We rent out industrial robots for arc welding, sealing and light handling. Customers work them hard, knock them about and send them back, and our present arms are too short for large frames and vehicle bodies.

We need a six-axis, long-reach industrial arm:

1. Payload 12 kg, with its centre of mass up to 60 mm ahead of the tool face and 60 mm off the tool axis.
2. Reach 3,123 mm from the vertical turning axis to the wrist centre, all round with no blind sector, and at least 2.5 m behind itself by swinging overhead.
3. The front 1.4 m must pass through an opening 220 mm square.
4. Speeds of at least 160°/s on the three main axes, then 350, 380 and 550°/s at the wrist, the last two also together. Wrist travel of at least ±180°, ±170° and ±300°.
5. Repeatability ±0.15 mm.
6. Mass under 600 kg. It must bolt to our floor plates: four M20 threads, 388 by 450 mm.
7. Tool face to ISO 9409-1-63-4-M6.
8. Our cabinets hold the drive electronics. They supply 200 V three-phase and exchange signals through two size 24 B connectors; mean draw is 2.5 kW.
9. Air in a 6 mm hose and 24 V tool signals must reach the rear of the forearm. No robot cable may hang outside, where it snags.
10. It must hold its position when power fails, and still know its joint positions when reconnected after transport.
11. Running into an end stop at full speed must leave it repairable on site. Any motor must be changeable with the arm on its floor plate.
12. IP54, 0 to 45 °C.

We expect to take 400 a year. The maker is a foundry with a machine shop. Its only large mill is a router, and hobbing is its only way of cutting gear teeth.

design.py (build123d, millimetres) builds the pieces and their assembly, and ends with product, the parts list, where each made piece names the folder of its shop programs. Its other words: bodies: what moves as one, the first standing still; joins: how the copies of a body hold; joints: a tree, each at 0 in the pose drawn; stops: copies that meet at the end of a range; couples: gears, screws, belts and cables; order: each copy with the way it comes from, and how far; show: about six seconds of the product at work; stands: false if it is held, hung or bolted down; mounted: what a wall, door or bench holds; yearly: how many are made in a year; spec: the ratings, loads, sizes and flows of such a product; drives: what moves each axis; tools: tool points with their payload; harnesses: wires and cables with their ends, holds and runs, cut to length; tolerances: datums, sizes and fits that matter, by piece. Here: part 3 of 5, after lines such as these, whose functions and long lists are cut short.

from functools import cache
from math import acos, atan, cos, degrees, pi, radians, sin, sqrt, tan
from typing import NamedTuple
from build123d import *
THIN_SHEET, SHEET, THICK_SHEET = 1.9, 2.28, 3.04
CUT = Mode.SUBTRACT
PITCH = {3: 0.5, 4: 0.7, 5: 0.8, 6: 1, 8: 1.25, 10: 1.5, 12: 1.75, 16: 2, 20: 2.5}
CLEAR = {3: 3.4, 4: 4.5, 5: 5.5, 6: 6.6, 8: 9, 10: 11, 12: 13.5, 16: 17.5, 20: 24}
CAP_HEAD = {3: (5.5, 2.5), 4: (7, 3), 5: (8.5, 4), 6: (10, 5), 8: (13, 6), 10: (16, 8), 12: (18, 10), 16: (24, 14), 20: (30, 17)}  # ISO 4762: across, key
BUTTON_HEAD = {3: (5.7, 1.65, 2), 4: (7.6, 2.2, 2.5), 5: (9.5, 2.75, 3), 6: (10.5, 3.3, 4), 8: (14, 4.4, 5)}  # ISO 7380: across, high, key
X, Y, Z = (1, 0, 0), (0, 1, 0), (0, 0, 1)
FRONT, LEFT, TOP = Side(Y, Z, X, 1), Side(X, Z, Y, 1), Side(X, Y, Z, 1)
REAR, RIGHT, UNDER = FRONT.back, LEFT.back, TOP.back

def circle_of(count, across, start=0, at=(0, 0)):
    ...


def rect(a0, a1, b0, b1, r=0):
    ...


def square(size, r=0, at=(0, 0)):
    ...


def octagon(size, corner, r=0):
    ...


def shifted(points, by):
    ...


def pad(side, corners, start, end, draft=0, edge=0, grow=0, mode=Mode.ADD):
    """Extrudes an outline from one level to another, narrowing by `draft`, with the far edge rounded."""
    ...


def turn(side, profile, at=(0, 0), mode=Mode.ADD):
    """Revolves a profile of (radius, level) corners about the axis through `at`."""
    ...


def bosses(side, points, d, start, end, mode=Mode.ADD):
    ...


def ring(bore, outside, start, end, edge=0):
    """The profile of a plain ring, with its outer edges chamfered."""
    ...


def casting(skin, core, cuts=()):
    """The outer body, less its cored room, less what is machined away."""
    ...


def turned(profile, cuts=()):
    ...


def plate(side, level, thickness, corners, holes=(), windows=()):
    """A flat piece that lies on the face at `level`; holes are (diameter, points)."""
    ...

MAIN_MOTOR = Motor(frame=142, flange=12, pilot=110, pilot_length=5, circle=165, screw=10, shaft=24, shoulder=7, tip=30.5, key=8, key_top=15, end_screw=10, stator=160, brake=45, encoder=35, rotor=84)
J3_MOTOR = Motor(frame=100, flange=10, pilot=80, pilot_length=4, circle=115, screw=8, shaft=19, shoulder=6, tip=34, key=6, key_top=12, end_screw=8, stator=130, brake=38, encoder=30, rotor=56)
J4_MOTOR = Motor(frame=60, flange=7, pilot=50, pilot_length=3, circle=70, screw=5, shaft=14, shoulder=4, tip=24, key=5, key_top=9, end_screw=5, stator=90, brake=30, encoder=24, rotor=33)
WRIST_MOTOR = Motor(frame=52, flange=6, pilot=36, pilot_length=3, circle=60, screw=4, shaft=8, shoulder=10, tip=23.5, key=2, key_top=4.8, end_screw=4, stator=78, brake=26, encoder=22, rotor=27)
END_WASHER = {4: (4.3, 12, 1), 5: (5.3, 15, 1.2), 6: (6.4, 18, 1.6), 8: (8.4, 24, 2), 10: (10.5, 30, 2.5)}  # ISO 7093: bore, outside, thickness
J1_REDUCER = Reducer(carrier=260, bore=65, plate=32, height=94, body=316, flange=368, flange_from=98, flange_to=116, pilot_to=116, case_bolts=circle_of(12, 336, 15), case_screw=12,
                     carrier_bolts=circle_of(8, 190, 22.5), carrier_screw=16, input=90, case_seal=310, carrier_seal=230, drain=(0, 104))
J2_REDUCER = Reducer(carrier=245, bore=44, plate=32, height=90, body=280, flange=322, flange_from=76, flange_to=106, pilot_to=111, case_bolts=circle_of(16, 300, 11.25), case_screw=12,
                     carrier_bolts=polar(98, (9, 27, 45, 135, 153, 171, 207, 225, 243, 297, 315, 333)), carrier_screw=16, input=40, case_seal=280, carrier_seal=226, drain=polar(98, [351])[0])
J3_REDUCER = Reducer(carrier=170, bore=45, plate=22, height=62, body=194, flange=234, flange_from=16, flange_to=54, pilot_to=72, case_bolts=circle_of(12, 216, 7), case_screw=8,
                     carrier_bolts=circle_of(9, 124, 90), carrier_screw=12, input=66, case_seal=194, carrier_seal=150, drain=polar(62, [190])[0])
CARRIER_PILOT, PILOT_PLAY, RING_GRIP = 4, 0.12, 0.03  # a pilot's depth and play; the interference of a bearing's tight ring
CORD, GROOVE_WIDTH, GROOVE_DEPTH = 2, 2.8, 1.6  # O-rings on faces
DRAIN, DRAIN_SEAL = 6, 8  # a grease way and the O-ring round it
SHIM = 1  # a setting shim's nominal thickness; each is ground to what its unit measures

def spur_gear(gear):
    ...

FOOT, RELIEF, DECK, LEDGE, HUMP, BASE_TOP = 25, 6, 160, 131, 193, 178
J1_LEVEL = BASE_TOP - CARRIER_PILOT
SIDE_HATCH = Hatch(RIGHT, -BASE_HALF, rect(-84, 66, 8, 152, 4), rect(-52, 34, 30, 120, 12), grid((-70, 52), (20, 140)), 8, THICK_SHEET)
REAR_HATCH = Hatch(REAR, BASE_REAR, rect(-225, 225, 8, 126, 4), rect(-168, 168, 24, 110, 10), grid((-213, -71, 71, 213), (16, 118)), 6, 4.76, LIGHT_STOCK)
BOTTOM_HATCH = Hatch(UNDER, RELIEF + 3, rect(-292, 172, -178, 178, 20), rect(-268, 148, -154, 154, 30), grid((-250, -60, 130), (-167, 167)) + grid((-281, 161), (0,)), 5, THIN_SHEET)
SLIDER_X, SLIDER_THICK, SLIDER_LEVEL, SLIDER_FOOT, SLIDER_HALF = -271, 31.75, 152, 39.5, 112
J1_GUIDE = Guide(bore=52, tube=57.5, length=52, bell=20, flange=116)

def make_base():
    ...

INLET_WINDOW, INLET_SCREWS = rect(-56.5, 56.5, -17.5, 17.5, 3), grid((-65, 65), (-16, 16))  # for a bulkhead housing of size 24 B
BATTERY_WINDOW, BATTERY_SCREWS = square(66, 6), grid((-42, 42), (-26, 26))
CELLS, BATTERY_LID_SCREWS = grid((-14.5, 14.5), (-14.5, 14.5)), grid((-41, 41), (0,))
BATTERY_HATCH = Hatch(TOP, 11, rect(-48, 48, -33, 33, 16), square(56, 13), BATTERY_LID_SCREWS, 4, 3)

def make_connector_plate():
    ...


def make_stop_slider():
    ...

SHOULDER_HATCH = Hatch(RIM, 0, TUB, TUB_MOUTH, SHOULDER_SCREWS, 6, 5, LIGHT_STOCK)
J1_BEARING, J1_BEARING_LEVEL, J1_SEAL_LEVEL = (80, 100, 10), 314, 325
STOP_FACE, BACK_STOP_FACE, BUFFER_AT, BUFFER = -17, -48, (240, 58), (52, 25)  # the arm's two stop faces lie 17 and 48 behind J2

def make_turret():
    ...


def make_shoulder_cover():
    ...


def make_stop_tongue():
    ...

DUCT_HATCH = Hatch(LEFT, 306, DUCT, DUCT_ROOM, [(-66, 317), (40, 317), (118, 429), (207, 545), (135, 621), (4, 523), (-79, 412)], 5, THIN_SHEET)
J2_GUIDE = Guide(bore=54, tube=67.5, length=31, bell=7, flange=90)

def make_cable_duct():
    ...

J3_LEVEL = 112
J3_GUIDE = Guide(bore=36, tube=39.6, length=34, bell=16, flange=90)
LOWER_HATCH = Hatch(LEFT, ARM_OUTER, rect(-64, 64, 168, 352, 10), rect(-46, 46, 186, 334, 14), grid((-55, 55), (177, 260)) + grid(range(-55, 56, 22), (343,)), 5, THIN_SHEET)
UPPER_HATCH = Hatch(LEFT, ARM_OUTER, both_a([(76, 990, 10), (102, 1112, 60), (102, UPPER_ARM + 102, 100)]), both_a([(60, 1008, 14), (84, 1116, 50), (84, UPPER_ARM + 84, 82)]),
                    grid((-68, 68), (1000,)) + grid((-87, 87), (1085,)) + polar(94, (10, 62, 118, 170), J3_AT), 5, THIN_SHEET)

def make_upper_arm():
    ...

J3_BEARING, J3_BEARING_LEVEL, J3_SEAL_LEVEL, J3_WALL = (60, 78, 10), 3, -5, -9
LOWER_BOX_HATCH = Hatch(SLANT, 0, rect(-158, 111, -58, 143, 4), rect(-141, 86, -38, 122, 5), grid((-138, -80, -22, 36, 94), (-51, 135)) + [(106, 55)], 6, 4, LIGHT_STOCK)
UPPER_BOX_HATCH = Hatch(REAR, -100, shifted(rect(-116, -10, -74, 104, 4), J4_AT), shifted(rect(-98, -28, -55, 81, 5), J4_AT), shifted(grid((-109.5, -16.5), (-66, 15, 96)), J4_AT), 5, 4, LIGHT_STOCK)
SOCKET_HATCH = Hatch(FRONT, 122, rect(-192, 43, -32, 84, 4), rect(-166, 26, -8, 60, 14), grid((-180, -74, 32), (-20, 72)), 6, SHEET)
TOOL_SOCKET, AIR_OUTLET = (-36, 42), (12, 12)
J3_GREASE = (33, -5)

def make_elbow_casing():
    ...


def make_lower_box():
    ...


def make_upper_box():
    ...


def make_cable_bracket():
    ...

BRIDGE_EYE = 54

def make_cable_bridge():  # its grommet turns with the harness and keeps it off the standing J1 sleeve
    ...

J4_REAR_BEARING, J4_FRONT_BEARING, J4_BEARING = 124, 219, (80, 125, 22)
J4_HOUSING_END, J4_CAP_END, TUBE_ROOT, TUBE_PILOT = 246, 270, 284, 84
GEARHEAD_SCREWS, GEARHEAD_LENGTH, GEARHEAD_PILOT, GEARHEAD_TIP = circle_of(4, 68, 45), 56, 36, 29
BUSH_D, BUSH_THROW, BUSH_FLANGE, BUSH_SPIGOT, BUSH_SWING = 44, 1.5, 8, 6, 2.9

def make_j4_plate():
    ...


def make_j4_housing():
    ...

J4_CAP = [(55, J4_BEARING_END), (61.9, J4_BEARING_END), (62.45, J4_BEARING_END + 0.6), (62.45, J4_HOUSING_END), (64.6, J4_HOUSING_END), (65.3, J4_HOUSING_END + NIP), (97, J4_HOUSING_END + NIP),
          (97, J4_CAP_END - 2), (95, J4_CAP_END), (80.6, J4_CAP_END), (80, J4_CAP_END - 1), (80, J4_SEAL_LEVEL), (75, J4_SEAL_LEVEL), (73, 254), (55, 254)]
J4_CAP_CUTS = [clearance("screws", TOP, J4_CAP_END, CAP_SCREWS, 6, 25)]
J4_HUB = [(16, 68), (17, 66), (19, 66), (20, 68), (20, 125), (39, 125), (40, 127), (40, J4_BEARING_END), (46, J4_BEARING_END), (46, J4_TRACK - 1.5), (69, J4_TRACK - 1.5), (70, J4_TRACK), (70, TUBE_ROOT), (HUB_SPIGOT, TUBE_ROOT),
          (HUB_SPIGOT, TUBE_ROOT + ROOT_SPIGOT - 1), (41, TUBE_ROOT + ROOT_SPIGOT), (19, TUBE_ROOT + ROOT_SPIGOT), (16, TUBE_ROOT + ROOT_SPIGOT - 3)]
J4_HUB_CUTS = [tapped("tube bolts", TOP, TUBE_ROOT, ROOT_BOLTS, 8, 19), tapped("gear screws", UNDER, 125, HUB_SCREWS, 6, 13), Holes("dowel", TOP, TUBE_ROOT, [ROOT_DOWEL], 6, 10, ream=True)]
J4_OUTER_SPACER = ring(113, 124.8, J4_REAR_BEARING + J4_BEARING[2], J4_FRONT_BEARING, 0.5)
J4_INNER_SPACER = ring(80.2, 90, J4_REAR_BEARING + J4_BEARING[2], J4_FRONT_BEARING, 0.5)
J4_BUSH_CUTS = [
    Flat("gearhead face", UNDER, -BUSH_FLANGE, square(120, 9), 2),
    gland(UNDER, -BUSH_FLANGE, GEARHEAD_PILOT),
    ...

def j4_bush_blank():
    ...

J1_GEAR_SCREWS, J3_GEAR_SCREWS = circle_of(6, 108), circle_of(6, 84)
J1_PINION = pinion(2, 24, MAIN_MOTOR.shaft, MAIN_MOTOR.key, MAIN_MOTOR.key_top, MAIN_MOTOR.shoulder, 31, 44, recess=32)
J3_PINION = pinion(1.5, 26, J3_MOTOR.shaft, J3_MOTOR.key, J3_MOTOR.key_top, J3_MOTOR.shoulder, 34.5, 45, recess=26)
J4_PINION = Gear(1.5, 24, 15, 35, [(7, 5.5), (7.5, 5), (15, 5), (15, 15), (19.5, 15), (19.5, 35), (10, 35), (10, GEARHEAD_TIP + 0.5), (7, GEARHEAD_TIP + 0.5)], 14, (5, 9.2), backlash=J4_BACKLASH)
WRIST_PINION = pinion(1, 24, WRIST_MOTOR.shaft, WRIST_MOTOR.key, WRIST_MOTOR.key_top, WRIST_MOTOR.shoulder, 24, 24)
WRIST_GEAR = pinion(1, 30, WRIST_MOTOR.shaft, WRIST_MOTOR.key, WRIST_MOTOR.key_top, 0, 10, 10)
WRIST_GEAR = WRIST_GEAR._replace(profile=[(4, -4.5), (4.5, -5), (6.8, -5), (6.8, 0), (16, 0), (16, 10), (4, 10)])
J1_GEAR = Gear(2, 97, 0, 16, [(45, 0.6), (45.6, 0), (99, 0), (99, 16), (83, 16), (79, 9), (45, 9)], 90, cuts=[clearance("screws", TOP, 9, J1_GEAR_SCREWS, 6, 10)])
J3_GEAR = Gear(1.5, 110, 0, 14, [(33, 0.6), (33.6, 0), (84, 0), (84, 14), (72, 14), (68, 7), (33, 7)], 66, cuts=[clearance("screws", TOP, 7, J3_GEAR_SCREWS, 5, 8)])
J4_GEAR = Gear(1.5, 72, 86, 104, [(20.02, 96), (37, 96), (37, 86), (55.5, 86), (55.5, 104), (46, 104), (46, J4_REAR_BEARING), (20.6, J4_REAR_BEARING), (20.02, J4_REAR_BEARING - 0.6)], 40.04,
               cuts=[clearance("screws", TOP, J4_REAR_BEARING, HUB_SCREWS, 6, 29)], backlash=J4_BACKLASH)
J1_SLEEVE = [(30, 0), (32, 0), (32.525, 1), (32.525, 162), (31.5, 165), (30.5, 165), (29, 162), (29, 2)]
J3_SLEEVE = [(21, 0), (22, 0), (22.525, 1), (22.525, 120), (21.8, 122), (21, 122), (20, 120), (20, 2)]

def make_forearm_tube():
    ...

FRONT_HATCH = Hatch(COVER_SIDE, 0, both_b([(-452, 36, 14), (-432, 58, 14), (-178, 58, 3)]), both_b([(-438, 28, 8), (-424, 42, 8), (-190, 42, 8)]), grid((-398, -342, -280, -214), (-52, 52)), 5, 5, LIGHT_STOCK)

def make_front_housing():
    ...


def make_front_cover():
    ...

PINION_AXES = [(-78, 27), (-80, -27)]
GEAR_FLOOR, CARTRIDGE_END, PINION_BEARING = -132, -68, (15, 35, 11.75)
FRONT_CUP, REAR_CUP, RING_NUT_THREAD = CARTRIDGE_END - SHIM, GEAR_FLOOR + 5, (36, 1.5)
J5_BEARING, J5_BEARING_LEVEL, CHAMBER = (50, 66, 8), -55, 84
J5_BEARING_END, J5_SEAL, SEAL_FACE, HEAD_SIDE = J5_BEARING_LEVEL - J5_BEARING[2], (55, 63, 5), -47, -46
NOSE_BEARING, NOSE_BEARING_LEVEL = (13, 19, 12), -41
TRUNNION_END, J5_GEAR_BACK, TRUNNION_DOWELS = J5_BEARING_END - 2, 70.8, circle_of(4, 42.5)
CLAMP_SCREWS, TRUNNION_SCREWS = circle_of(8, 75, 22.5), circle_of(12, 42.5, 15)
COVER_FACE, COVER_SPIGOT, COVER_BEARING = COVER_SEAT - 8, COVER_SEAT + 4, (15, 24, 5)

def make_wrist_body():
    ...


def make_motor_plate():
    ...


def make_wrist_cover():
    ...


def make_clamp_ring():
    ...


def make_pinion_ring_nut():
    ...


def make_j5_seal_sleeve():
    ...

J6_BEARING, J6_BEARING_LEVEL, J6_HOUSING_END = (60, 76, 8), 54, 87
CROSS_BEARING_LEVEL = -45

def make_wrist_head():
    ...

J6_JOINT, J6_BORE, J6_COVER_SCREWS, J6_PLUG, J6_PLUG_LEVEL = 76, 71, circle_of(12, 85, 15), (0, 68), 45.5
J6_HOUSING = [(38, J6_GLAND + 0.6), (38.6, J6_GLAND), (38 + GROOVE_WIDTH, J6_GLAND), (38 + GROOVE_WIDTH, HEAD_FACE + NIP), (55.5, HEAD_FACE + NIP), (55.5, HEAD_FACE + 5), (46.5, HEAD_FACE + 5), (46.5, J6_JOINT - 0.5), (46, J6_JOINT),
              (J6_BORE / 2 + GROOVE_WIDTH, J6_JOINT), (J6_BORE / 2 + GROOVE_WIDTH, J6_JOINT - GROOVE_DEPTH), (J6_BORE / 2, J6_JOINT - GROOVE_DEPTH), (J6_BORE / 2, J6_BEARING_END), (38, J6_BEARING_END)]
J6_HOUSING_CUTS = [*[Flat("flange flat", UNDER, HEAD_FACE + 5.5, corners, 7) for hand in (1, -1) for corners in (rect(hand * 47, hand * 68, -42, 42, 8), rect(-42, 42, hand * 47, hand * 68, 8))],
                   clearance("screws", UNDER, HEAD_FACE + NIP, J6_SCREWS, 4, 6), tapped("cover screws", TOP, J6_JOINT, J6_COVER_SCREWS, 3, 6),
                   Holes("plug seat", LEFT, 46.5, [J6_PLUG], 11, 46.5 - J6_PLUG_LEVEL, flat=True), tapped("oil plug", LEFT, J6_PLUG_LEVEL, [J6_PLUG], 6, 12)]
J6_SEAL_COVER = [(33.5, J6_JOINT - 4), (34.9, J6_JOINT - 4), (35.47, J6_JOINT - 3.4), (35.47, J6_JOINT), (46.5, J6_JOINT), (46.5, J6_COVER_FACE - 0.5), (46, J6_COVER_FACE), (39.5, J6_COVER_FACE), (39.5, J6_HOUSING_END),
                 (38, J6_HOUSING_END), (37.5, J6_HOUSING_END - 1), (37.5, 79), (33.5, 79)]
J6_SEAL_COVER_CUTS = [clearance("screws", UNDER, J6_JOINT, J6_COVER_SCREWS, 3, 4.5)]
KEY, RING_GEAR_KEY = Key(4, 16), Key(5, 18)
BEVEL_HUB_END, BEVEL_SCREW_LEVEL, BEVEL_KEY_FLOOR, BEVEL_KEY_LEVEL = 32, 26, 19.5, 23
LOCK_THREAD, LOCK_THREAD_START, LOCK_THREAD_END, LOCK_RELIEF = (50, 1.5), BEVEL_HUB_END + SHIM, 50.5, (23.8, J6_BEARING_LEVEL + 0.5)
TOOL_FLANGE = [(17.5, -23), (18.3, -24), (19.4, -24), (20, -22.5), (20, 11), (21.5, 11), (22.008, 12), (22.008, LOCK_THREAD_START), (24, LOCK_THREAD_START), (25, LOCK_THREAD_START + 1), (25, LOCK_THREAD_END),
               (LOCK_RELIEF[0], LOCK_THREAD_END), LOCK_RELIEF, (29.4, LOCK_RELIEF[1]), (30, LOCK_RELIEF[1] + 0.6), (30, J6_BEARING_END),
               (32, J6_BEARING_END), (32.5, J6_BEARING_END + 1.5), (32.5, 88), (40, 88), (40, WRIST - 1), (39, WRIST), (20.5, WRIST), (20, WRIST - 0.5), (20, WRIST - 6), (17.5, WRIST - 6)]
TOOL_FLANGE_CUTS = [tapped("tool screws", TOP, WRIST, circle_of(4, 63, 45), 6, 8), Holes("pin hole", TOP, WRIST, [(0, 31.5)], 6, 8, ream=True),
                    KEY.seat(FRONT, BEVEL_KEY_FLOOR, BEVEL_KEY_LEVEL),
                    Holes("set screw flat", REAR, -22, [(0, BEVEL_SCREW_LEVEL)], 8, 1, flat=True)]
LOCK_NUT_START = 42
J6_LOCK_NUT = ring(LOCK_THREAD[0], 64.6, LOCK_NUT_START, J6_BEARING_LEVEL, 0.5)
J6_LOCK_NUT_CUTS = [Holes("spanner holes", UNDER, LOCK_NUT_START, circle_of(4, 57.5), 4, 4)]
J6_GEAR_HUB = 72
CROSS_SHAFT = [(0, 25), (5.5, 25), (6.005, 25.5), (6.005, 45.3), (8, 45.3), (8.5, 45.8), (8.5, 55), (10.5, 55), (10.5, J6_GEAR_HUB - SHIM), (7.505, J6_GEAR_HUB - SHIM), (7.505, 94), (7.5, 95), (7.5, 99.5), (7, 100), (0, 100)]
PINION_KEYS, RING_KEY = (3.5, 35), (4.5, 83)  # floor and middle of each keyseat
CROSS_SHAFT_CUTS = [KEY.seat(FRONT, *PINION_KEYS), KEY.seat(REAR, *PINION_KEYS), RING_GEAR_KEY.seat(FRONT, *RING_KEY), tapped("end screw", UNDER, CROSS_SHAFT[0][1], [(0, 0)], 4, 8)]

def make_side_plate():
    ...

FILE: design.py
def make_bottom_plate():
    return BOTTOM_HATCH.lid()


def make_duct_lid():
    return DUCT_HATCH.lid()


def make_lower_arm_lid():
    return LOWER_HATCH.lid()


def make_upper_arm_lid():
    return UPPER_HATCH.lid()


def make_side_plate_gasket():
    return SIDE_HATCH.gasket()


def make_bottom_plate_gasket():
    return BOTTOM_HATCH.gasket()


def make_connector_plate_gasket():
    return REAR_HATCH.gasket()


def make_shoulder_cover_gasket():
    return SHOULDER_HATCH.gasket()


def make_duct_lid_gasket():
    return DUCT_HATCH.gasket()


def make_lower_arm_lid_gasket():
    return LOWER_HATCH.gasket()


def make_upper_arm_lid_gasket():
    return UPPER_HATCH.gasket()


def make_lower_box_gasket():
    return LOWER_BOX_HATCH.gasket()


def make_upper_box_gasket():
    return UPPER_BOX_HATCH.gasket()

def make_socket_plate_gasket():
    return SOCKET_HATCH.gasket([(14, [J3_GREASE])])


def make_battery_lid_gasket():
    return BATTERY_HATCH.gasket()


def make_front_cover_gasket():
    return FRONT_HATCH.gasket()


def make_j1_pinion():
    return spur_gear(J1_PINION)


def make_j1_centre_gear():
    return spur_gear(J1_GEAR)


def make_j3_pinion():
    return spur_gear(J3_PINION)


def make_j3_centre_gear():
    return spur_gear(J3_GEAR)


def make_j4_pinion():
    return spur_gear(J4_PINION)


def make_j4_gear():
    return spur_gear(J4_GEAR)


def make_wrist_pinion():
    return spur_gear(WRIST_PINION)


def make_wrist_gear():
    return spur_gear(WRIST_GEAR)


def make_j1_cable_sleeve():
    return turned(J1_SLEEVE)


def make_j3_cable_sleeve():
    return turned(J3_SLEEVE)


def make_j4_cap():
    return turned(J4_CAP, J4_CAP_CUTS)


def make_j4_hub():
    return turned(J4_HUB, J4_HUB_CUTS)


def make_j4_outer_spacer():
    return turned(J4_OUTER_SPACER)


def make_j4_inner_spacer():
    return turned(J4_INNER_SPACER)


def make_j4_eccentric_bush():
    return casting(j4_bush_blank(), None, J4_BUSH_CUTS)


def make_j1_cable_guide():
    return turned(J1_GUIDE.profile, J1_GUIDE.cuts)


def make_j2_cable_guide():
    return turned(J2_GUIDE.profile, J2_GUIDE.cuts)


def make_j3_cable_guide():
    return turned(J3_GUIDE.profile, J3_GUIDE.cuts)


def make_pinion_shim():
    return turned(ring(29, 34.6, 0, SHIM))


def make_trunnion_shim():
    return turned(ring(50.3, 55, 0, SHIM))


def make_cross_shaft_shim():
    return turned(ring(12.3, 21, 0, SHIM))


def make_ring_gear_shim():
    return turned(ring(15.3, 21, 0, SHIM))


def make_cover_bearing_shim():
    return turned(ring(19, 23.6, 0, SHIM))


def make_bevel_gear_shim():
    return turned(ring(44.3, 52, 0, SHIM))


def make_cross_shaft():
    return turned(CROSS_SHAFT, CROSS_SHAFT_CUTS)


def make_j6_housing():
    return turned(J6_HOUSING, J6_HOUSING_CUTS)


def make_j6_seal_cover():
    return turned(J6_SEAL_COVER, J6_SEAL_COVER_CUTS)


def make_j6_lock_nut():
    return turned(J6_LOCK_NUT, J6_LOCK_NUT_CUTS)


def make_tool_flange():
    return turned(TOOL_FLANGE, TOOL_FLANGE_CUTS)


def make_socket_plate():
    return SOCKET_HATCH.lid([(25.2, [TOOL_SOCKET]), (14.2, [AIR_OUTLET]), (14, [J3_GREASE])])


# ---------------------------------------------------------------- bought parts

def hexagon(across):
    return circle_of(6, across / cos(radians(30)))


def make_screw(d, length, button=False):
    across, high, key = BUTTON_HEAD[d] if button else (CAP_HEAD[d][0], d, CAP_HEAD[d][1])
    r, tip = across / 2, min(0.12 * d, 0.6)
    head = [(r, 0.15 * high), (0.9 * r, 0.4 * high), (0.62 * key, high)] if button else [(r, 0.9 * high), (r - 0.09 * d, high)]
    with BuildPart() as piece:
        turn(TOP, [(0, -length), (d / 2 - tip, -length), (d / 2, tip - length), (d / 2, 0), (r, 0), *head, (0, high)])
        pad(TOP, hexagon(key), 0.45 * high, high, mode=CUT)
    return piece.part


def make_shoulder_screw():
    shoulder = SLIDER_FOOT + 0.5
    with BuildPart() as piece:
        turn(TOP, [(0, -13), (4, -13), (4, 0), (5, 0), (5, shoulder), (8, shoulder), (8, shoulder + 7), (0, shoulder + 7)])
        pad(TOP, hexagon(5), shoulder + 2.8, shoulder + 7, mode=CUT)
    return piece.part


def make_set_screw(d, length):
    with BuildPart() as piece:
        turn(TOP, [(0, -length), (d / 2 - 0.5, -length), (d / 2, 0.5 - length), (d / 2, 0), (0, 0)])
        pad(TOP, hexagon(d / 2), -d / 2, 0, mode=CUT)
    return piece.part


def make_washer(bore, outside, thickness):
    return turned(ring(bore, outside, 0, thickness))


def make_dowel(d, length):
    return turned(ring(0, d, 0, length, d / 10))


def make_spring_dowel(d, length):
    with BuildPart() as piece:  # as fitted: free, it is a tenth larger
        turn(TOP, ring(0.6 * d, d, 0, length, d / 10))
        pad(TOP, rect(0, d, -d / 20, d / 20), 0, length, mode=CUT)
    return piece.part


def make_key(key):
    return plate(TOP, 0, key.width, key.outline)


def make_inner_ring(bore, outside, width):
    return turned(ring(bore, bore + 0.32 * (outside - bore), 0, width))


def make_outer_ring(bore, outside, width):
    return turned(ring(bore + 0.32 * (outside - bore) + 0.4, outside, 0, width, 0.3))


def ball_track(bore, outside, width, play=0):
    """The outside of a deep groove bearing's inner ring."""
    r, middle = bore / 2 + 0.16 * (outside - bore) + play, width / 2
    return [(r, 0), (r, middle - 2.5), (r - 1.5, middle, 3), (r, middle + 2.5), (r, width)]


def make_grooved_ring(bore, outside, width):
    return turned([(bore / 2, 0), *ball_track(bore, outside, width), (bore / 2, width)])


def make_ball_ring(bore, outside, width):
    return turned([*ring(bore, outside, 0, width, 0.3)[1:-1], *reversed(ball_track(bore, outside, width, 0.2))])  # with its balls, which hold it on the inner ring


def make_needle_cage(bore, outside, width):
    return turned(ring(bore, outside - 2.04, 1.2, width - 1.2))  # with its needles


def make_drawn_cup(bore, outside, width):
    lip, track = bore / 2 + 0.5, outside / 2 - 1
    return turned([*ring(2 * lip, outside, 0, width, 0.4), (lip, width - 1), (track, width - 1), (track, 1), (lip, 1)])


def race(outside, z):
    """The radius of a taper roller bearing's outer race at z from the cup's back face."""
    return 0.38 * outside + z * tan(radians(13))


def make_cone(bore, outside, width):
    return turned([(bore / 2, width % 1), *[(race(outside, z) - 0.02, z) for z in (width % 1, width)], (bore / 2, width)])  # with its rollers


def make_cup(bore, outside, width):
    end = int(width) - 1
    return turned([(race(outside, 0), 0), *ring(bore, outside, 0, end, 0.3)[1:-1], (race(outside, end), end)])


def make_lip_seal(shaft, outside, width):
    r, s = shaft / 2 - 0.15, outside / 2
    wall = (s - r) / 3
    return turned([(r + wall / 2, 0), (s, 0), (s, width), (s - wall, width), (s - wall, width / 3), (r + 1.2 * wall, width / 3), (r + wall, 0.9 * width), (r, 0.8 * width), (r, 0.6 * width)])


def make_v_ring():
    return turned([(48, -9), (55, -9), (55, -5), (50.5, -3), (55, -0.6), (54.5, 0.3), (48, -2.2)])


def make_grommet():
    r, top = BRIDGE_EYE / 2, THICK_SHEET + 3
    return turned([(r - 4, -3, 4), (r + 3, -3, 2), (r + 3, 0), (r, 0), (r, THICK_SHEET), (r + 3, THICK_SHEET), (r + 3, top, 2), (r - 4, top, 4)])


def make_o_ring(bore):
    with BuildPart() as piece:
        Torus((bore + CORD) / 2, CORD / 2)
    return piece.part


def groove(bore, level, way):
    turn(TOP, ring(bore, bore + 2 * GROOVE_WIDTH, level, level + way * GROOVE_DEPTH), mode=CUT)


def drum(size):
    return octagon(size, size * (1 - sqrt(0.5)), 3)


def sockets(motor):
    """The mouths of the power and the encoder socket, and the way they look."""
    if motor.frame < 100:
        return (0, 8, -motor.length), (0, -10, -motor.length), (0, 0, -1)
    return (motor.frame / 2 + 16, 0, 26 - motor.stator), (0.36 * motor.frame + 12, 0, motor.encoder / 2 - motor.length), X


def make_stator(motor):
    with BuildPart() as piece:
        pad(TOP, square(motor.frame, motor.screw), 0, -motor.flange)
        pad(TOP, drum(motor.frame - 0.4), -motor.flange, -motor.stator)
        turn(TOP, ring(0, motor.pilot - 0.02, -1, motor.pilot_length, 0.5))
        bosses(TOP, motor.bolts(), CLEAR[motor.screw], 0, -motor.flange, CUT)
        bosses(TOP, [(0, 0)], motor.shaft + 6.1, motor.pilot_length, -motor.stator, CUT)
        bosses(TOP, [(0, 0)], motor.rotor + 1, -0.14 * motor.stator, -0.9 * motor.stator, CUT)
        if motor.frame >= 100:
            x, _, z = sockets(motor)[0]
            r = 20 if motor is MAIN_MOTOR else 11.5  # M40 and M23 power sockets
            pad(FRONT, square(2 * r + 7, 3, (0, z)), motor.frame / 2 - 2, x - 12)
            turn(FRONT, [(0, x - 12), (r, x - 12), (r, x), (r - 2, x), (r - 2, x - 11), (r - 4.5, x - 11), (r - 4.5, x - 1), (0, x - 1)], (0, z))
        if motor is not J4_MOTOR:
            groove(motor.pilot, 0, -1)
    return piece.part


def keyed_end(shaft, key, key_top, start, tip, screw):
    bosses(TOP, [(0, 0)], shaft, start, tip)
    pad(FRONT, rect(-key / 2, key / 2, start + 1, tip - 1, key / 2), shaft / 2 - key / 4, key_top)
    bosses(TOP, [(0, 0)], screw, tip, tip - 2.2 * screw, CUT)


def make_rotor(motor):
    r, magnets = motor.shaft / 2 + 3, motor.rotor / 2
    front, rear, tail = -0.14 * motor.stator - 0.1, -0.9 * motor.stator + 0.1, motor.encoder * 0.7 - motor.length
    with BuildPart() as piece:
        turn(TOP, [(0, tail), (r, tail), (r, rear), (magnets, rear), (magnets, front), (r, front), (r, motor.shoulder), (0, motor.shoulder)])
        keyed_end(motor.shaft, motor.key, motor.key_top, motor.shoulder, motor.tip, motor.end_screw)
        bosses(TOP, [(0, 0)], 0.7 * motor.frame, -motor.stator - 0.3, -motor.stator - 4.3)  # brake disc
    return piece.part


def make_brake(motor):
    with BuildPart() as piece:
        pad(TOP, drum(motor.frame - 2), -motor.stator, -motor.stator - motor.brake, edge=2)
        bosses(TOP, [(0, 0)], motor.shaft + 7, -motor.stator, -motor.stator - motor.brake, CUT)
        bosses(TOP, [(0, 0)], 0.7 * motor.frame + 2, -motor.stator, -motor.stator - 4.6, CUT)
    return piece.part


def make_encoder(motor):
    seat = motor.encoder - motor.length
    with BuildPart() as piece:
        pad(TOP, drum(max(0.72 * motor.frame, 46)), seat, -motor.length, 2, 2)
        bosses(TOP, [(0, 0)], motor.shaft + 7, seat, seat - 0.3 * motor.encoder - 1, CUT)
        if motor.frame >= 100:
            x, _, z = sockets(motor)[1]
            turn(FRONT, [(0, x - 15), (8, x - 15), (8, x - 9), (6, x - 9), (6, x), (4, x), (4, x - 9), (0, x - 9)], (0, z))
        else:
            for (x, y, z), (wide, high) in zip(sockets(motor)[:2], ((7.1, 5), (6.7, 3.7))):
                pad(TOP, rect(x - wide, x + wide, y - high, y + high), z, z + 9, mode=CUT)
    return piece.part


INPUT_SHOULDER = 2  # a hollow input comes loose with its reducer, and slides into the carrier up to this shoulder


def crank_circle(reducer):
    return (reducer.input + reducer.carrier) / 2


def crank_d(reducer):
    return round(reducer.carrier / 9)


def make_reducer_case(reducer):
    r, body, flange = reducer.carrier / 2 + 0.02, reducer.body / 2, (reducer.flange - PILOT_PLAY) / 2
    pilot = [(body - PILOT_PLAY / 2, reducer.flange_to), (body - PILOT_PLAY / 2, reducer.pilot_to - 1), (body - 1, reducer.pilot_to)] if reducer.pilot_to > reducer.flange_to else []
    low, high = reducer.plate + 0.05, reducer.height - 14.05
    with BuildPart() as piece:
        turn(TOP, [(r, 6), (body - 2, 6), (body, 8), (body, reducer.flange_from), (flange, reducer.flange_from), (flange, reducer.flange_to - 1), (flange - 1, reducer.flange_to), *pilot,
                   (r, reducer.pilot_to), (r, high), (r - 5, high), (r - 5, low), (r, low)])
        bosses(TOP, reducer.case_bolts, CLEAR[reducer.case_screw], reducer.flange_from, reducer.flange_to, CUT)
        groove(reducer.case_seal, reducer.flange_to, -1)
    return piece.part


def make_reducer_carrier(reducer):
    top, hollow = reducer.height - 14, reducer.bore < reducer.input
    with BuildPart() as piece:
        turn(TOP, ring(reducer.bore if hollow else 0, reducer.carrier - PILOT_PLAY, 0, reducer.plate, 0.8))
        turn(TOP, ring(reducer.input - (2 * INPUT_SHOULDER if hollow else 0) + 0.1, reducer.carrier - 0.04, top, reducer.height))
        bosses(TOP, circle_of(3, crank_circle(reducer), 60), crank_d(reducer) + 6, reducer.plate, top)
        bosses(TOP, circle_of(3, crank_circle(reducer)), crank_d(reducer), top, reducer.height, CUT)
        bosses(TOP, reducer.carrier_bolts, reducer.carrier_screw, 0, reducer.plate - 2, CUT)
        groove(reducer.carrier_seal, 0, 1)
        bosses(TOP, [reducer.drain], DRAIN, 0, reducer.plate, CUT)
        bosses(TOP, [reducer.drain], DRAIN_SEAL + 2 * CORD + 0.4, 0, GROOVE_DEPTH, CUT)
    return piece.part


def disc_thickness(reducer):
    return (reducer.height - 14 - reducer.plate) / 2


def make_reducer_disc(reducer):
    with BuildPart() as piece:  # drawn at its pitch circle, without lobes
        turn(TOP, ring(reducer.input + 6, reducer.carrier - 12, 0.2, disc_thickness(reducer) - 0.2, 0.5))
        bosses(TOP, circle_of(3, crank_circle(reducer), 60), crank_d(reducer) + 12, 0, disc_thickness(reducer), CUT)
        bosses(TOP, circle_of(3, crank_circle(reducer)), crank_d(reducer), 0, disc_thickness(reducer), CUT)
    return piece.part


def make_reducer_crank(reducer):
    r, gear = crank_d(reducer) / 2, (crank_circle(reducer) - reducer.input) / 2 - 0.5
    return turned([(0, reducer.plate), (r, reducer.plate), (r, reducer.height + 1), (gear, reducer.height + 1), (gear, reducer.height + 9), (0, reducer.height + 9)])


def make_hollow_input(reducer, gear_seat, screws, size, bearing, bearing_seat):
    r, bore, flange, low = reducer.input / 2 - 0.01, reducer.bore / 2 + 1.5, screws[0][0] + size + 1, reducer.height - 14
    spigot, shoulder, journal = r - INPUT_SHOULDER, reducer.height + 0.05, (bearing + RING_GRIP / 2) / 2  # the bearing's journal is k6
    with BuildPart() as piece:
        turn(TOP, [(bore, low), (spigot - 1, low), (spigot, low + 1), (spigot, shoulder), (r, shoulder), (r, gear_seat - 8.5), (flange, gear_seat - 8.5), (flange, gear_seat), (r, gear_seat), (r, bearing_seat - 0.6), (r - 0.6, bearing_seat),
                   (journal, bearing_seat), (journal, bearing_seat + 9), (journal - 0.6, bearing_seat + 9.6), (bore, bearing_seat + 9.6)])
        bosses(TOP, screws, size, gear_seat - 8.5, gear_seat, CUT)
    return piece.part


def make_j2_input():
    motor, r = MAIN_MOTOR, J2_REDUCER.input / 2
    with BuildPart() as piece:
        turn(TOP, [(motor.shaft / 2, motor.shoulder), (r, motor.shoulder), (r, 52), (16, 52), (16, motor.tip + 0.5), (motor.shaft / 2, motor.tip + 0.5)])
        pad(TOP, rect(0, motor.key_top + 0.2, -motor.key / 2, motor.key / 2), motor.shoulder, 52, mode=CUT)
    return piece.part


def make_gearhead_case():
    with BuildPart() as piece:
        pad(TOP, square(J4_MOTOR.frame + 2, 6), 0, -GEARHEAD_LENGTH)
        turn(TOP, ring(0, GEARHEAD_PILOT - 0.01, -1, BUSH_FLANGE + 4.5, 0.5))  # the pilot holds the front bearing
        turn(TOP, [(0, 15), (10.05, 15), (10.05, -13), (24, -13), (24, -30), (15.05, -30), (15.05, 4 - GEARHEAD_LENGTH), (J4_MOTOR.pilot / 2, 4 - GEARHEAD_LENGTH), (J4_MOTOR.pilot / 2, -GEARHEAD_LENGTH), (0, -GEARHEAD_LENGTH)], mode=CUT)
        bosses(TOP, GEARHEAD_SCREWS, 5, 0, -11, CUT)
        bosses(TOP, J4_MOTOR.bolts(), J4_MOTOR.screw, -GEARHEAD_LENGTH, 12 - GEARHEAD_LENGTH, CUT)
    return piece.part


def make_gearhead_output():
    with BuildPart() as piece:
        turn(TOP, [*shifted([(0, -21), (23.5, -21), (23.5, -13.1), (10, -13.1)], (0, -BUSH_FLANGE)), (10, 5), (0, 5)])
        keyed_end(J4_PINION.bore + 0.01, J4_MOTOR.key, J4_MOTOR.key_top, 5, GEARHEAD_TIP, 6)  # k6, with a key 5 x 5 x 22
    return piece.part


def make_gearhead_input():
    start, tip = 4.5 - GEARHEAD_LENGTH, J4_MOTOR.tip + 0.5 - GEARHEAD_LENGTH
    with BuildPart() as piece:
        turn(TOP, [(0, -21.1), (23, -21.1), (23, -29.9), (15, -29.9), (15, start), (J4_MOTOR.shaft / 2, start), (J4_MOTOR.shaft / 2, tip), (0, tip)])
        pad(TOP, rect(0, J4_MOTOR.key_top + 0.2, -J4_MOTOR.key / 2, J4_MOTOR.key / 2), start, tip, mode=CUT)
    return piece.part


WRIST_GEAR_LEVEL = GEAR_FLOOR - 2
HYPOID_TIP = 9.5 - WRIST_GEAR_LEVEL
PULLER_HOLES = circle_of(2, 40, 90)


def make_hypoid_pinion():
    r, width, shoulder, journal = PINION_BEARING[0] / 2, PINION_BEARING[2], -WRIST_GEAR_LEVEL - 5, NOSE_BEARING[0] / 2
    with BuildPart() as piece:  # its teeth are drawn as their pitch cone
        turn(TOP, [(0, 14), (4.2, 14), (5, 30, 10), (journal, 36), (journal, -CARTRIDGE_END - 4, 10), (r, -FRONT_CUP), (r, width - FRONT_CUP), (10, width - FRONT_CUP),
                   (10, -REAR_CUP - width), (r, -REAR_CUP - width), (r, shoulder - 0.5), (r - 0.5, shoulder), (0, shoulder)])
        keyed_end(WRIST_GEAR.bore, WRIST_MOTOR.key, WRIST_MOTOR.key_top, shoulder, HYPOID_TIP, 4)
    return piece.part


def face_teeth(outside, face, way):
    with BuildSketch(Plane.XY.offset(face)) as gaps:
        with PolarLocations(outside / 2 - 5, 48):
            Rectangle(17, 1.6, rotation=35)
    extrude(gaps.sketch, 1.8, (0, 0, way), mode=CUT)


def keyway(key, floor, start, end, hand=1):
    pad(TOP, rect(0, hand * (floor + key.width + 0.2), -key.width / 2, key.width / 2), start, end, mode=CUT)


def make_j5_ring_gear():
    face, seat, recess = -PINION_AXES[0][0] - 5.3, SHIM - J5_BEARING_END, 0.5 - TRUNNION_END
    with BuildPart() as piece:  # a web of 5 and more carries the rim
        turn(TOP, [(14.5, 56), (17, 56), (17.48, 56.5), (17.48, recess), (25.2, recess, 0.5), (25.2, seat), (27.6, seat), (35, 68, 6), (40, 68), (40, face), (30, face), (28.5, J5_GEAR_BACK, 1), (14.5, J5_GEAR_BACK)])
        face_teeth(80, face, -1)
        bosses(TOP, TRUNNION_SCREWS, CLEAR[3], seat, J5_GEAR_BACK, CUT)
        bosses(TOP, TRUNNION_DOWELS, 4, seat, J5_GEAR_BACK, CUT)
    return piece.part


def make_j6_ring_gear():
    face = 5.3 - PINION_AXES[1][0]
    with BuildPart() as piece:
        turn(TOP, [(7.5, J6_GEAR_HUB), (14, J6_GEAR_HUB), (14, 88, 2), (27, 88), (29, face), (39, face), (39, 92), (11, 92), (8.9, 94.6), (8.9, 95), (7.5, 95)])
        face_teeth(78, face, 1)
        keyway(RING_GEAR_KEY, RING_KEY[0], J6_GEAR_HUB, 95)
        bosses(TOP, PULLER_HOLES, 4, 88, 92, CUT)
    return piece.part


BEVEL_MODULE, BEVEL_TEETH, BEVEL_FACE, BEVEL_BACKLASH = 1.5, (20, 40), 7, 0.01  # shimmed to 0.03 of backlash


def bevel(teeth, mate, bore, hub, hub_end, phase):
    cone, m = atan(teeth / mate), BEVEL_MODULE
    length, virtual = m * teeth / 2 / sin(cone), teeth / cos(cone)
    small = 1 - BEVEL_FACE / length

    def point(height, share=1):
        return share * (length * sin(cone) + height * cos(cone)), share * (length * cos(cone) - height * sin(cone))

    def half_gap(height):
        r, angle = m * virtual / 2 + height, radians(20)
        roll = acos(min(m * virtual / 2 * cos(angle) / r, 1))
        return r * ((pi / 2 + BEVEL_BACKLASH) / virtual - tan(angle) + angle + tan(roll) - roll)

    toe, heel = point(-1.5 * m, small), point(-2 * m)
    turn(TOP, [(bore / 2, toe[1]), toe, point(m, small), point(m), heel, (hub / 2, heel[1]), (hub / 2, hub_end), (bore / 2, hub_end)])
    heights = [-1.25 * m, -0.5 * m, 0.25 * m, 1.1 * m]
    flanks = [(h, half_gap(h)) for h in heights] + [(h, -half_gap(h)) for h in reversed(heights)]
    gap = Solid.make_loft([Wire.make_polygon([(point(h, share)[0], w * share, point(h, share)[1]) for h, w in flanks]) for share in (small - 0.03, 1.05)], ruled=True)
    add([gap.rotate(Axis.Z, (k + phase) * 360 / teeth) for k in range(teeth)], mode=CUT)


def make_bevel_pinion():
    with BuildPart() as piece:
        bevel(*BEVEL_TEETH, 12, 21, -CROSS_BEARING_LEVEL - SHIM, 0.5)
        for hand in (1, -1):
            keyway(KEY, PINION_KEYS[0], 20, -CROSS_BEARING_LEVEL, hand)
    return piece.part


def make_bevel_gear():
    with BuildPart() as piece:
        bevel(*reversed(BEVEL_TEETH), 44, 54, BEVEL_HUB_END, 0)
        bosses(REAR, [(0, BEVEL_SCREW_LEVEL)], 5, -20, -28, CUT)
        keyway(KEY, BEVEL_KEY_FLOOR, 10, BEVEL_HUB_END)
    return piece.part


def make_buffer(d, height, stud, length):
    return turned([(0, -length), (stud / 2, -length), (stud / 2, 0), (d / 2, 0), (d / 2 - 1, height, height / 3), (0, height)])


CLIP_BAND, CLIP_WIDTH = 2.5, 18


def clip_centre(bore):
    return 0, -bore / 2 - CLIP_BAND - 12, bore / 2 + CLIP_BAND


def make_clip(bore):
    _, y, z = clip_centre(bore)
    with BuildPart() as piece:
        pad(TOP, rect(-CLIP_WIDTH / 2, CLIP_WIDTH / 2, y + 1, 8), 0, CLIP_BAND)
        bosses(FRONT, [(y, z)], 2 * z - 0.4, -CLIP_WIDTH / 2, CLIP_WIDTH / 2)
        bosses(FRONT, [(y, z)], bore, -CLIP_WIDTH / 2, CLIP_WIDTH / 2, CUT)
        bosses(TOP, [(0, 0)], CLEAR[6], 0, CLIP_BAND, CUT)
    return piece.part


def make_inlet():
    with BuildPart() as piece:
        pad(TOP, rect(-70, 70, -21.5, 21.5, 5), 0, 4)
        pad(TOP, rect(-60, 60, -21, 21, 5), 4, 28)
        bosses(FRONT, [(0, 18)], 8, -66, 66)
        pad(TOP, rect(-55, 55, -17, 17, 3), 0, -22)
        pad(TOP, rect(-56, 56, -17.5, 17.5, 3), 14, 28, mode=CUT)
        bosses(TOP, INLET_SCREWS, CLEAR[4], 0, 4, CUT)
    return piece.part


def make_battery_box():
    with BuildPart() as piece:
        pad(TOP, rect(-48, 48, -37, 37, 5), 0, 4)
        pad(TOP, square(64, 6), -46, BATTERY_HATCH.level)
        pad(TOP, rect(-47, 47, -8, 8, 5), 4, BATTERY_HATCH.level)
        bosses(TOP, CELLS, 26.4, -38, 12, CUT)
        bosses(TOP, BATTERY_SCREWS, CLEAR[4], 0, 4, CUT)
        bosses(TOP, BATTERY_LID_SCREWS, 4, 2, 12, CUT)
    return piece.part


def make_battery_lid():
    return BATTERY_HATCH.lid()


def make_cell():
    return turned([(0, 0), (13.1, 0), (13.1, 48.5), (3, 48.5), (3, 50), (0, 50)])


AIR_ELBOW_MOUTH = (-14, 0, -18.8)


def make_air_union():
    with BuildPart() as piece:
        pad(TOP, hexagon(22), 0, 8)
        turn(TOP, [(0, -14), (7, -14), (7, 8), (10, 8), (10, 20), (0, 20)])
        bosses(TOP, [(0, 0)], 5, -14, 20, CUT)
    return piece.part


def make_air_elbow():
    with BuildPart() as piece:
        turn(TOP, [(0, -23.5), (5, -23.5), (5, -14), (2.5, -14), (2.5, -4), (0, -4)])
        bosses(REAR, [AIR_ELBOW_MOUTH[1:]], 9, 0, AIR_ELBOW_MOUTH[0])
        bosses(REAR, [AIR_ELBOW_MOUTH[1:]], 4, 1, AIR_ELBOW_MOUTH[0], CUT)
        bosses(TOP, [(0, 0)], 3.5, -20, -4, CUT)
    return piece.part


def make_lock_nut(d):
    return plate(TOP, 0, 4, hexagon(d + 5), [(d, [(0, 0)])])


def make_tool_socket():
    return turned([(0, -16), (12.5, -16), (12.5, 0), (18, 0), (18, 3), (14, 3), (14, 16), (11.5, 16), (11.5, 6), (0, 6)])


def make_socket_cap():
    return turned([(14, 5), (16.5, 5), (16.5, 19, 2), (0, 19), (0, 16), (14, 16)])


def make_sight_glass():
    return turned([(5.5, -9), (8, -9), (8, 0), (12, 0), (12, 3, 1), (5.5, 3)])


def make_sight_glass_window():
    return turned(ring(0, 11, -1, 2.5))


def thread(d, start, end, points=((0, 0),), male=False, pitch=None):
    return [{"male": male, "d": d, "pitch": pitch or PITCH[d], "from": [x, y, start], "to": [x, y, end]} for x, y in points]


# ---------------------------------------------------------------- list of pieces

YELLOW, GREY, BLACK = "#f9c606 paint", "#3e433a paint", "blackened steel"
IRON, DUCTILE, CAST_ALUMINIUM, ALUMINIUM = "cast iron", "ductile iron", "aluminium A356", "aluminium 6061-T6"
SHEET_STEEL, PLATE_STEEL, GEAR_STEEL, SHAFT_STEEL, TUBE_STEEL = "steel DC01", "structural steel S355", "case-hardening steel 16MnCr5", "alloy steel 42CrMo4", "steel C45"
PIECES, SHAPES = {}, {}


def made(name, material, finish, function, *sizes, **facts):
    PIECES[name] = {"folder": name.lower().replace(" ", "_"), "material": material, "finish": finish, **facts}
    SHAPES[name] = function, sizes


def bought(name, what, finish, function, *sizes, **facts):
    PIECES[name] = {"bought": what, "finish": finish, **facts}
    SHAPES[name] = function, sizes


made("Base", IRON, GREY, make_base)
made("Turret", DUCTILE, YELLOW, make_turret)
made("Upper arm", DUCTILE, YELLOW, make_upper_arm)
made("Shoulder cover", CAST_ALUMINIUM, YELLOW, make_shoulder_cover)
made("Cable duct", CAST_ALUMINIUM, YELLOW, make_cable_duct)
made("Elbow casing", CAST_ALUMINIUM, YELLOW, make_elbow_casing)
made("Lower box", CAST_ALUMINIUM, YELLOW, make_lower_box)
made("Upper box", CAST_ALUMINIUM, YELLOW, make_upper_box)
made("J4 housing", CAST_ALUMINIUM, YELLOW, make_j4_housing)
made("Forearm tube", CAST_ALUMINIUM, YELLOW, make_forearm_tube)

made("Front housing", CAST_ALUMINIUM, YELLOW, make_front_housing)
made("Front cover", CAST_ALUMINIUM, YELLOW, make_front_cover)
made("Wrist body", CAST_ALUMINIUM, YELLOW, make_wrist_body,
     threads=[{"male": False, "d": RING_NUT_THREAD[0], "pitch": RING_NUT_THREAD[1], "from": [GEAR_FLOOR, *at], "to": [REAR_CUP + 2.5, *at]} for at in PINION_AXES])
made("Wrist cover", CAST_ALUMINIUM, YELLOW, make_wrist_cover)
made("Wrist head", CAST_ALUMINIUM, YELLOW, make_wrist_head)
made("J4 plate", ALUMINIUM, YELLOW, make_j4_plate)
made("Motor plate", ALUMINIUM, YELLOW, make_motor_plate)
made("Stop slider", PLATE_STEEL, BLACK, make_stop_slider)
made("Stop tongue", PLATE_STEEL, YELLOW, make_stop_tongue)
made("Connector plate", SHEET_STEEL, GREY, make_connector_plate)
made("Socket plate", SHEET_STEEL, YELLOW, make_socket_plate)
made("Cable bracket", SHEET_STEEL, "zinc steel", make_cable_bracket)
made("Cable bridge", SHEET_STEEL, "zinc steel", make_cable_bridge)
made("Clamp ring", TUBE_STEEL, "steel", make_clamp_ring)
made("Pinion ring nut", TUBE_STEEL, "steel", make_pinion_ring_nut, threads=thread(RING_NUT_THREAD[0], 0, 6, male=True, pitch=RING_NUT_THREAD[1]))
made("Side plate", SHEET_STEEL, GREY, make_side_plate)
made("Bottom plate", SHEET_STEEL, GREY, make_bottom_plate)
made("Duct lid", SHEET_STEEL, YELLOW, make_duct_lid)
made("Lower arm lid", SHEET_STEEL, YELLOW, make_lower_arm_lid)
made("Upper arm lid", SHEET_STEEL, YELLOW, make_upper_arm_lid)
made("Side plate gasket", "foam", "black rubber", make_side_plate_gasket)
made("Bottom plate gasket", "foam", "black rubber", make_bottom_plate_gasket)
made("Battery lid gasket", "foam", "black rubber", make_battery_lid_gasket)
made("Connector plate gasket", "rubber NBR", "black rubber", make_connector_plate_gasket)
made("Shoulder cover gasket", "rubber NBR", "#e0ac06 rubber", make_shoulder_cover_gasket)
made("Duct lid gasket", "foam", "#e0ac06 rubber", make_duct_lid_gasket)
made("Lower arm lid gasket", "foam", "#e0ac06 rubber", make_lower_arm_lid_gasket)
made("Upper arm lid gasket", "foam", "#e0ac06 rubber", make_upper_arm_lid_gasket)
made("Lower box gasket", "rubber NBR", "#e0ac06 rubber", make_lower_box_gasket)
made("Upper box gasket", "rubber NBR", "#e0ac06 rubber", make_upper_box_gasket)
made("Socket plate gasket", "foam", "#e0ac06 rubber", make_socket_plate_gasket)
made("Front cover gasket", "rubber NBR", "#e0ac06 rubber", make_front_cover_gasket)
made("J1 pinion", GEAR_STEEL, "steel", make_j1_pinion)
made("J1 centre gear", GEAR_STEEL, "steel", make_j1_centre_gear)
made("J3 pinion", GEAR_STEEL, "steel", make_j3_pinion)
made("J3 centre gear", GEAR_STEEL, "steel", make_j3_centre_gear)
made("J4 pinion", GEAR_STEEL, "steel", make_j4_pinion)
made("J4 gear", SHAFT_STEEL, "steel", make_j4_gear)  # finish hobbed in the tempered steel, so that no quench puts it out of round
made("Wrist pinion", GEAR_STEEL, "steel", make_wrist_pinion)
made("Wrist gear", GEAR_STEEL, "steel", make_wrist_gear)
made("J1 cable sleeve", TUBE_STEEL, BLACK, make_j1_cable_sleeve)
made("J3 cable sleeve", TUBE_STEEL, BLACK, make_j3_cable_sleeve)
made("J4 cap", ALUMINIUM, YELLOW, make_j4_cap)
made("J4 hub", SHAFT_STEEL, YELLOW, make_j4_hub)
made("J4 outer spacer", TUBE_STEEL, "steel", make_j4_outer_spacer)
made("J4 inner spacer", TUBE_STEEL, "steel", make_j4_inner_spacer)
made("J4 eccentric bush", PLATE_STEEL, BLACK, make_j4_eccentric_bush)
made("J1 cable guide", "acetal (POM)", "white plastic", make_j1_cable_guide)
made("J3 cable guide", "acetal (POM)", "white plastic", make_j3_cable_guide)
made("J5 seal sleeve", SHAFT_STEEL, "steel", make_j5_seal_sleeve)
made("Pinion shim", "spring steel", "steel", make_pinion_shim)
made("Trunnion shim", "spring steel", "steel", make_trunnion_shim)
made("Cross shaft shim", "spring steel", "steel", make_cross_shaft_shim)
made("Cover bearing shim", "spring steel", "steel", make_cover_bearing_shim)
made("Bevel gear shim", "spring steel", "steel", make_bevel_gear_shim)
made("Cross shaft", SHAFT_STEEL, "steel", make_cross_shaft)
made("J6 housing", TUBE_STEEL, BLACK, make_j6_housing)
made("J6 lock nut", TUBE_STEEL, "steel", make_j6_lock_nut, threads=thread(LOCK_THREAD[0], LOCK_NUT_START, J6_BEARING_LEVEL, pitch=LOCK_THREAD[1]))
made("Tool flange", SHAFT_STEEL, BLACK, make_tool_flange, threads=thread(LOCK_THREAD[0], LOCK_THREAD_START, LOCK_THREAD_END, male=True, pitch=LOCK_THREAD[1]))
made("J2 cable guide", "acetal (POM)", "white plastic", make_j2_cable_guide)
made("Ring gear shim", "spring steel", "steel", make_ring_gear_shim)
made("J6 seal cover", TUBE_STEEL, BLACK, make_j6_seal_cover)

for title, motor, rating, grams in (
        ("Main motor", MAIN_MOTOR, "6.3 kW 200 V, 20 N m at 29 A, 5000 rpm, with 24 V brake 24 N m", (11000, 4200, 2500, 400)),
        ("J3 motor", J3_MOTOR, "2 kW 200 V, 6.4 N m, 5000 rpm, with 24 V brake 8 N m", (4200, 1500, 1100, 250)),
        ("J4 motor", J4_MOTOR, "400 W 200 V, 1.27 N m, 5000 rpm, with 24 V brake 1.3 N m", (900, 380, 350, 90)),
        ("Wrist motor", WRIST_MOTOR, "200 W 200 V, 0.64 N m, 5000 rpm, with 24 V brake 0.65 N m", (580, 230, 230, 70))):
    what = f"AC servo motor {rating}, shaft oil seal and absolute encoder"
    bought(f"{title} stator", what, "black paint", make_stator, motor, grams=grams[0])
    bought(f"{title} rotor", what, "steel", make_rotor, motor, grams=grams[1], threads=thread(motor.end_screw, motor.tip, motor.tip - 2.2 * motor.end_screw))
    bought(f"{title} brake", what, "black paint", make_brake, motor, grams=grams[2])
    bought(f"{title} encoder", what, "#c0281e plastic", make_encoder, motor, grams=grams[3])

J1_RATIO, J2_RATIO, J3_RATIO, GEARHEAD_RATIO, J5_HYPOID, J6_HYPOID = 34.86, 153, 36.75, 21, 48, 16
J1_GEAR_SEAT, J3_GEAR_SEAT = 117, 80
REDUCERS = {"J1": f"hollow cycloidal reducer size 200C, ratio {J1_RATIO}, rated 1960 N m, peak 4900 N m, with angular contact main bearings for 8820 N m",
            "J2": f"cycloidal reducer size 320E, ratio {J2_RATIO}, rated 3136 N m, peak 7840 N m, with angular contact main bearings for 7056 N m",
            "J3": f"hollow cycloidal reducer size 100C, ratio {J3_RATIO}, rated 980 N m, peak 2450 N m, with angular contact main bearings for 2450 N m"}
for axis, reducer, grams in (("J1", J1_REDUCER, (25000, 17500, 4600, 650)), ("J2", J2_REDUCER, (15500, 17000, 4600, 750)), ("J3", J3_REDUCER, (7400, 5400, 1400, 220))):
    what = REDUCERS[axis]
    bought(f"{axis} reducer case", what, BLACK, make_reducer_case, reducer, material=SHAFT_STEEL, grams=grams[0])
    bought(f"{axis} reducer carrier", what, BLACK, make_reducer_carrier, reducer, material=SHAFT_STEEL, grams=grams[1], threads=thread(reducer.carrier_screw, 0, reducer.plate - 2, reducer.carrier_bolts))
    bought(f"{axis} reducer disc", what, "steel", make_reducer_disc, reducer, grams=grams[2])
    bought(f"{axis} reducer crankshaft", what, "steel", make_reducer_crank, reducer, grams=grams[3])
bought("J1 reducer input", REDUCERS["J1"], "steel", make_hollow_input, J1_REDUCER, J1_GEAR_SEAT, J1_GEAR_SCREWS, 6, J1_BEARING[0], J1_BEARING_LEVEL - J1_LEVEL, grams=1800, threads=thread(6, J1_GEAR_SEAT, J1_GEAR_SEAT - 8.5, J1_GEAR_SCREWS))
bought("J2 reducer input", REDUCERS["J2"], "steel", make_j2_input, grams=220)
bought("J3 reducer input", REDUCERS["J3"], "steel", make_hollow_input, J3_REDUCER, J3_GEAR_SEAT, J3_GEAR_SCREWS, 5, J3_BEARING[0], J3_LEVEL - J3_BEARING_LEVEL - J3_BEARING[2], grams=1000, threads=thread(5, J3_GEAR_SEAT, J3_GEAR_SEAT - 8.5, J3_GEAR_SCREWS))
GEARHEAD = f"in-line cycloidal reducer, 62 mm frame, ratio {GEARHEAD_RATIO}, rated 34 N m, peak 70 N m"
bought("J4 reducer case", GEARHEAD, BLACK, make_gearhead_case, material=SHAFT_STEEL, grams=900, threads=thread(5, 0, -11, GEARHEAD_SCREWS) + thread(5, -GEARHEAD_LENGTH, 12 - GEARHEAD_LENGTH, J4_MOTOR.bolts()))
bought("J4 reducer output", GEARHEAD, "steel", make_gearhead_output, grams=190, threads=thread(6, GEARHEAD_TIP, GEARHEAD_TIP - 13.2))
bought("J4 reducer input", GEARHEAD, "steel", make_gearhead_input, grams=200)
for axis, ratio, function, threads in (("J5", J5_HYPOID, make_j5_ring_gear, []), ("J6", J6_HYPOID, make_j6_ring_gear, thread(4, 92, 88, PULLER_HOLES))):
    what = f"high-ratio hypoid reducer set, ratio {ratio}, hardened and lapped as a pair"
    bought(f"{axis} hypoid pinion", what, "steel", make_hypoid_pinion, material=GEAR_STEEL, grams=165, threads=thread(4, HYPOID_TIP, HYPOID_TIP - 8.8))
    bought(f"{axis} hypoid ring gear", what, "steel", function, material=GEAR_STEEL, grams=190, threads=threads)
bought("J6 bevel pinion", "hardened and ground bevel gear, module 1.5, 20 teeth", "steel", make_bevel_pinion, material=GEAR_STEEL, grams=50)
bought("J6 bevel gear", "hardened and ground bevel gear, module 1.5, 40 teeth", "steel", make_bevel_gear, material=GEAR_STEEL, grams=120,
       threads=[{"male": False, "d": 5, "pitch": PITCH[5], "from": [-27, 0, BEVEL_SCREW_LEVEL], "to": [-22, 0, BEVEL_SCREW_LEVEL]}])

BEARINGS = {"J1 input bearing": ("ball bearing 6816, 80x100x10", J1_BEARING), "J3 input bearing": ("ball bearing 6812, 60x78x10", J3_BEARING),
            "J4 bearing": ("angular contact ball bearing 7016, 80x125x22, matched for light preload", J4_BEARING), "J5 bearing": ("crossed roller bearing RA5008, 50x66x8", J5_BEARING),
            "J6 bearing": ("crossed roller bearing RA6008, 60x76x8", J6_BEARING), "Pinion bearing": ("taper roller bearing 30202, 15x35x11.75", PINION_BEARING),
            "Cross shaft bearing": ("BEARING 6003", (17, 35, 10)), "Cover bearing": ("BEARING 6802", COVER_BEARING), "Nose bearing": ("drawn cup needle bearing HK1312, 13x19x12", NOSE_BEARING)}
for title, (what, sizes) in BEARINGS.items():
    inner, outer = ((make_cone, make_cup) if "taper" in what else (make_needle_cage, make_drawn_cup) if "needle" in what
                    else (make_grooved_ring, make_ball_ring) if "input" in title else (make_inner_ring, make_outer_ring))
    bought(f"{title} inner ring", what, "steel", inner, *sizes, material="bearing steel 100Cr6")
    bought(f"{title} outer ring", what, "steel", outer, *sizes, material="bearing steel 100Cr6")
for title, sizes in (("J1 seal", (65, 80, 8)), ("J3 seal", (45, 58, 7)), ("J4 front seal", (140, 160, 10)), ("J4 rear seal", (40, 52, 7)), ("J5 seal", (55, 63, 5)), ("J6 front seal", (65, 75, 7)), ("J6 rear seal", (40, 47, 4))):
    bought(title, "radial lip seal {}x{}x{} NBR".format(*sizes), "black rubber", make_lip_seal, *sizes, material="rubber NBR")
for bore in (DRAIN_SEAL, BUSH_D, MAIN_MOTOR.pilot, J3_MOTOR.pilot, WRIST_MOTOR.pilot, J4_BEARING[1], TUBE_PILOT, CHAMBER, J6_BEARING[1], J6_BORE, *(d for r in (J1_REDUCER, J2_REDUCER, J3_REDUCER) for d in (r.case_seal, r.carrier_seal))):
    bought(f"O-ring {bore}x{CORD}", f"ORING {bore}x{CORD}", "black rubber", make_o_ring, bore, material="rubber NBR")
bought("J2 duct seal", "V-ring seal VA-100 NBR", "black rubber", make_v_ring, material="rubber NBR")
for size, sizes in END_WASHER.items():
    bought(f"End washer M{size}", f"large washer ISO 7093 M{size}", BLACK, make_washer, *sizes, material=TUBE_STEEL)
CLIPS = {"Base cable clip": 32, "Arm cable clip": 24, "Wrist cable clip": 14}
for title, bore in CLIPS.items():
    bought(title, f"cushioned P-clip DIN 3016, {bore} mm", "zinc steel", make_clip, bore, grams=bore)
bought("Floor washer", "ISO7089 M20", BLACK, make_washer, 21, 37, 3)
bought("Floor bolt", "socket head anchor screw M20", BLACK, make_screw, 20, FOOT + 3, material=SHAFT_STEEL, grams=215, threads=thread(20, 0, -FOOT - 3, male=True))  # its 22 mm in the floor plate are left off
bought("Shoulder screw", "shoulder screw ISO 7379, 10 x 40, M8", BLACK, make_shoulder_screw, material=SHAFT_STEEL, threads=thread(8, 0, -13, male=True))
bought("Set screw with thread lock", "ISO4026 M5x6", BLACK, make_set_screw, 5, 6)
bought("Drain plug", "sealing screw plug DIN 906 M16x1.5", BLACK, make_set_screw, 16, 10, material=TUBE_STEEL, threads=thread(16, 0, -10, male=True, pitch=1.5))
bought("Toothed washer", "toothed washer DIN 6797 A 6.4", "zinc steel", make_washer, 6.4, 11, 0.7, material="spring steel")
bought("Plug screw with thread lock", "ISO4026 M8x8", YELLOW, make_set_screw, 8, 8)
bought("Elbow dowel", "ISO2338 8x36", "steel", make_dowel, 8, 36)
bought("Tube dowel", "ISO2338 6x16", "steel", make_dowel, 6, 16)
bought("Wrist dowel", "ISO2338 5x24", "steel", make_dowel, 5, 24)
bought("Trunnion dowel", "slotted spring pin ISO 8752 4 x 16", "steel", make_spring_dowel, 4, 16, material="spring steel")
bought("Tongue dowel", "hardened dowel ISO 8734 12x30", "steel", make_dowel, 12, 30, material="bearing steel 100Cr6")
bought("Slot washer", "ISO7089 M5", BLACK, make_washer, 5.3, 10, 1)
bought("Bridge grommet", f"open grommet for a {BRIDGE_EYE} mm hole in 3 mm sheet", "black rubber", make_grommet, material="TPU")
for title, key in (("Parallel key", KEY), ("Ring gear key", RING_GEAR_KEY)):
    bought(title, f"parallel key DIN 6885 A {key.width}x{key.width}x{key.length}", "steel", make_key, key, material=TUBE_STEEL)
bought("J2 buffer", "rubber buffer 52 x 25 with M10 stud", "black rubber", make_buffer, *BUFFER, 10, 17, grams=110, threads=thread(10, 0, -17, male=True))
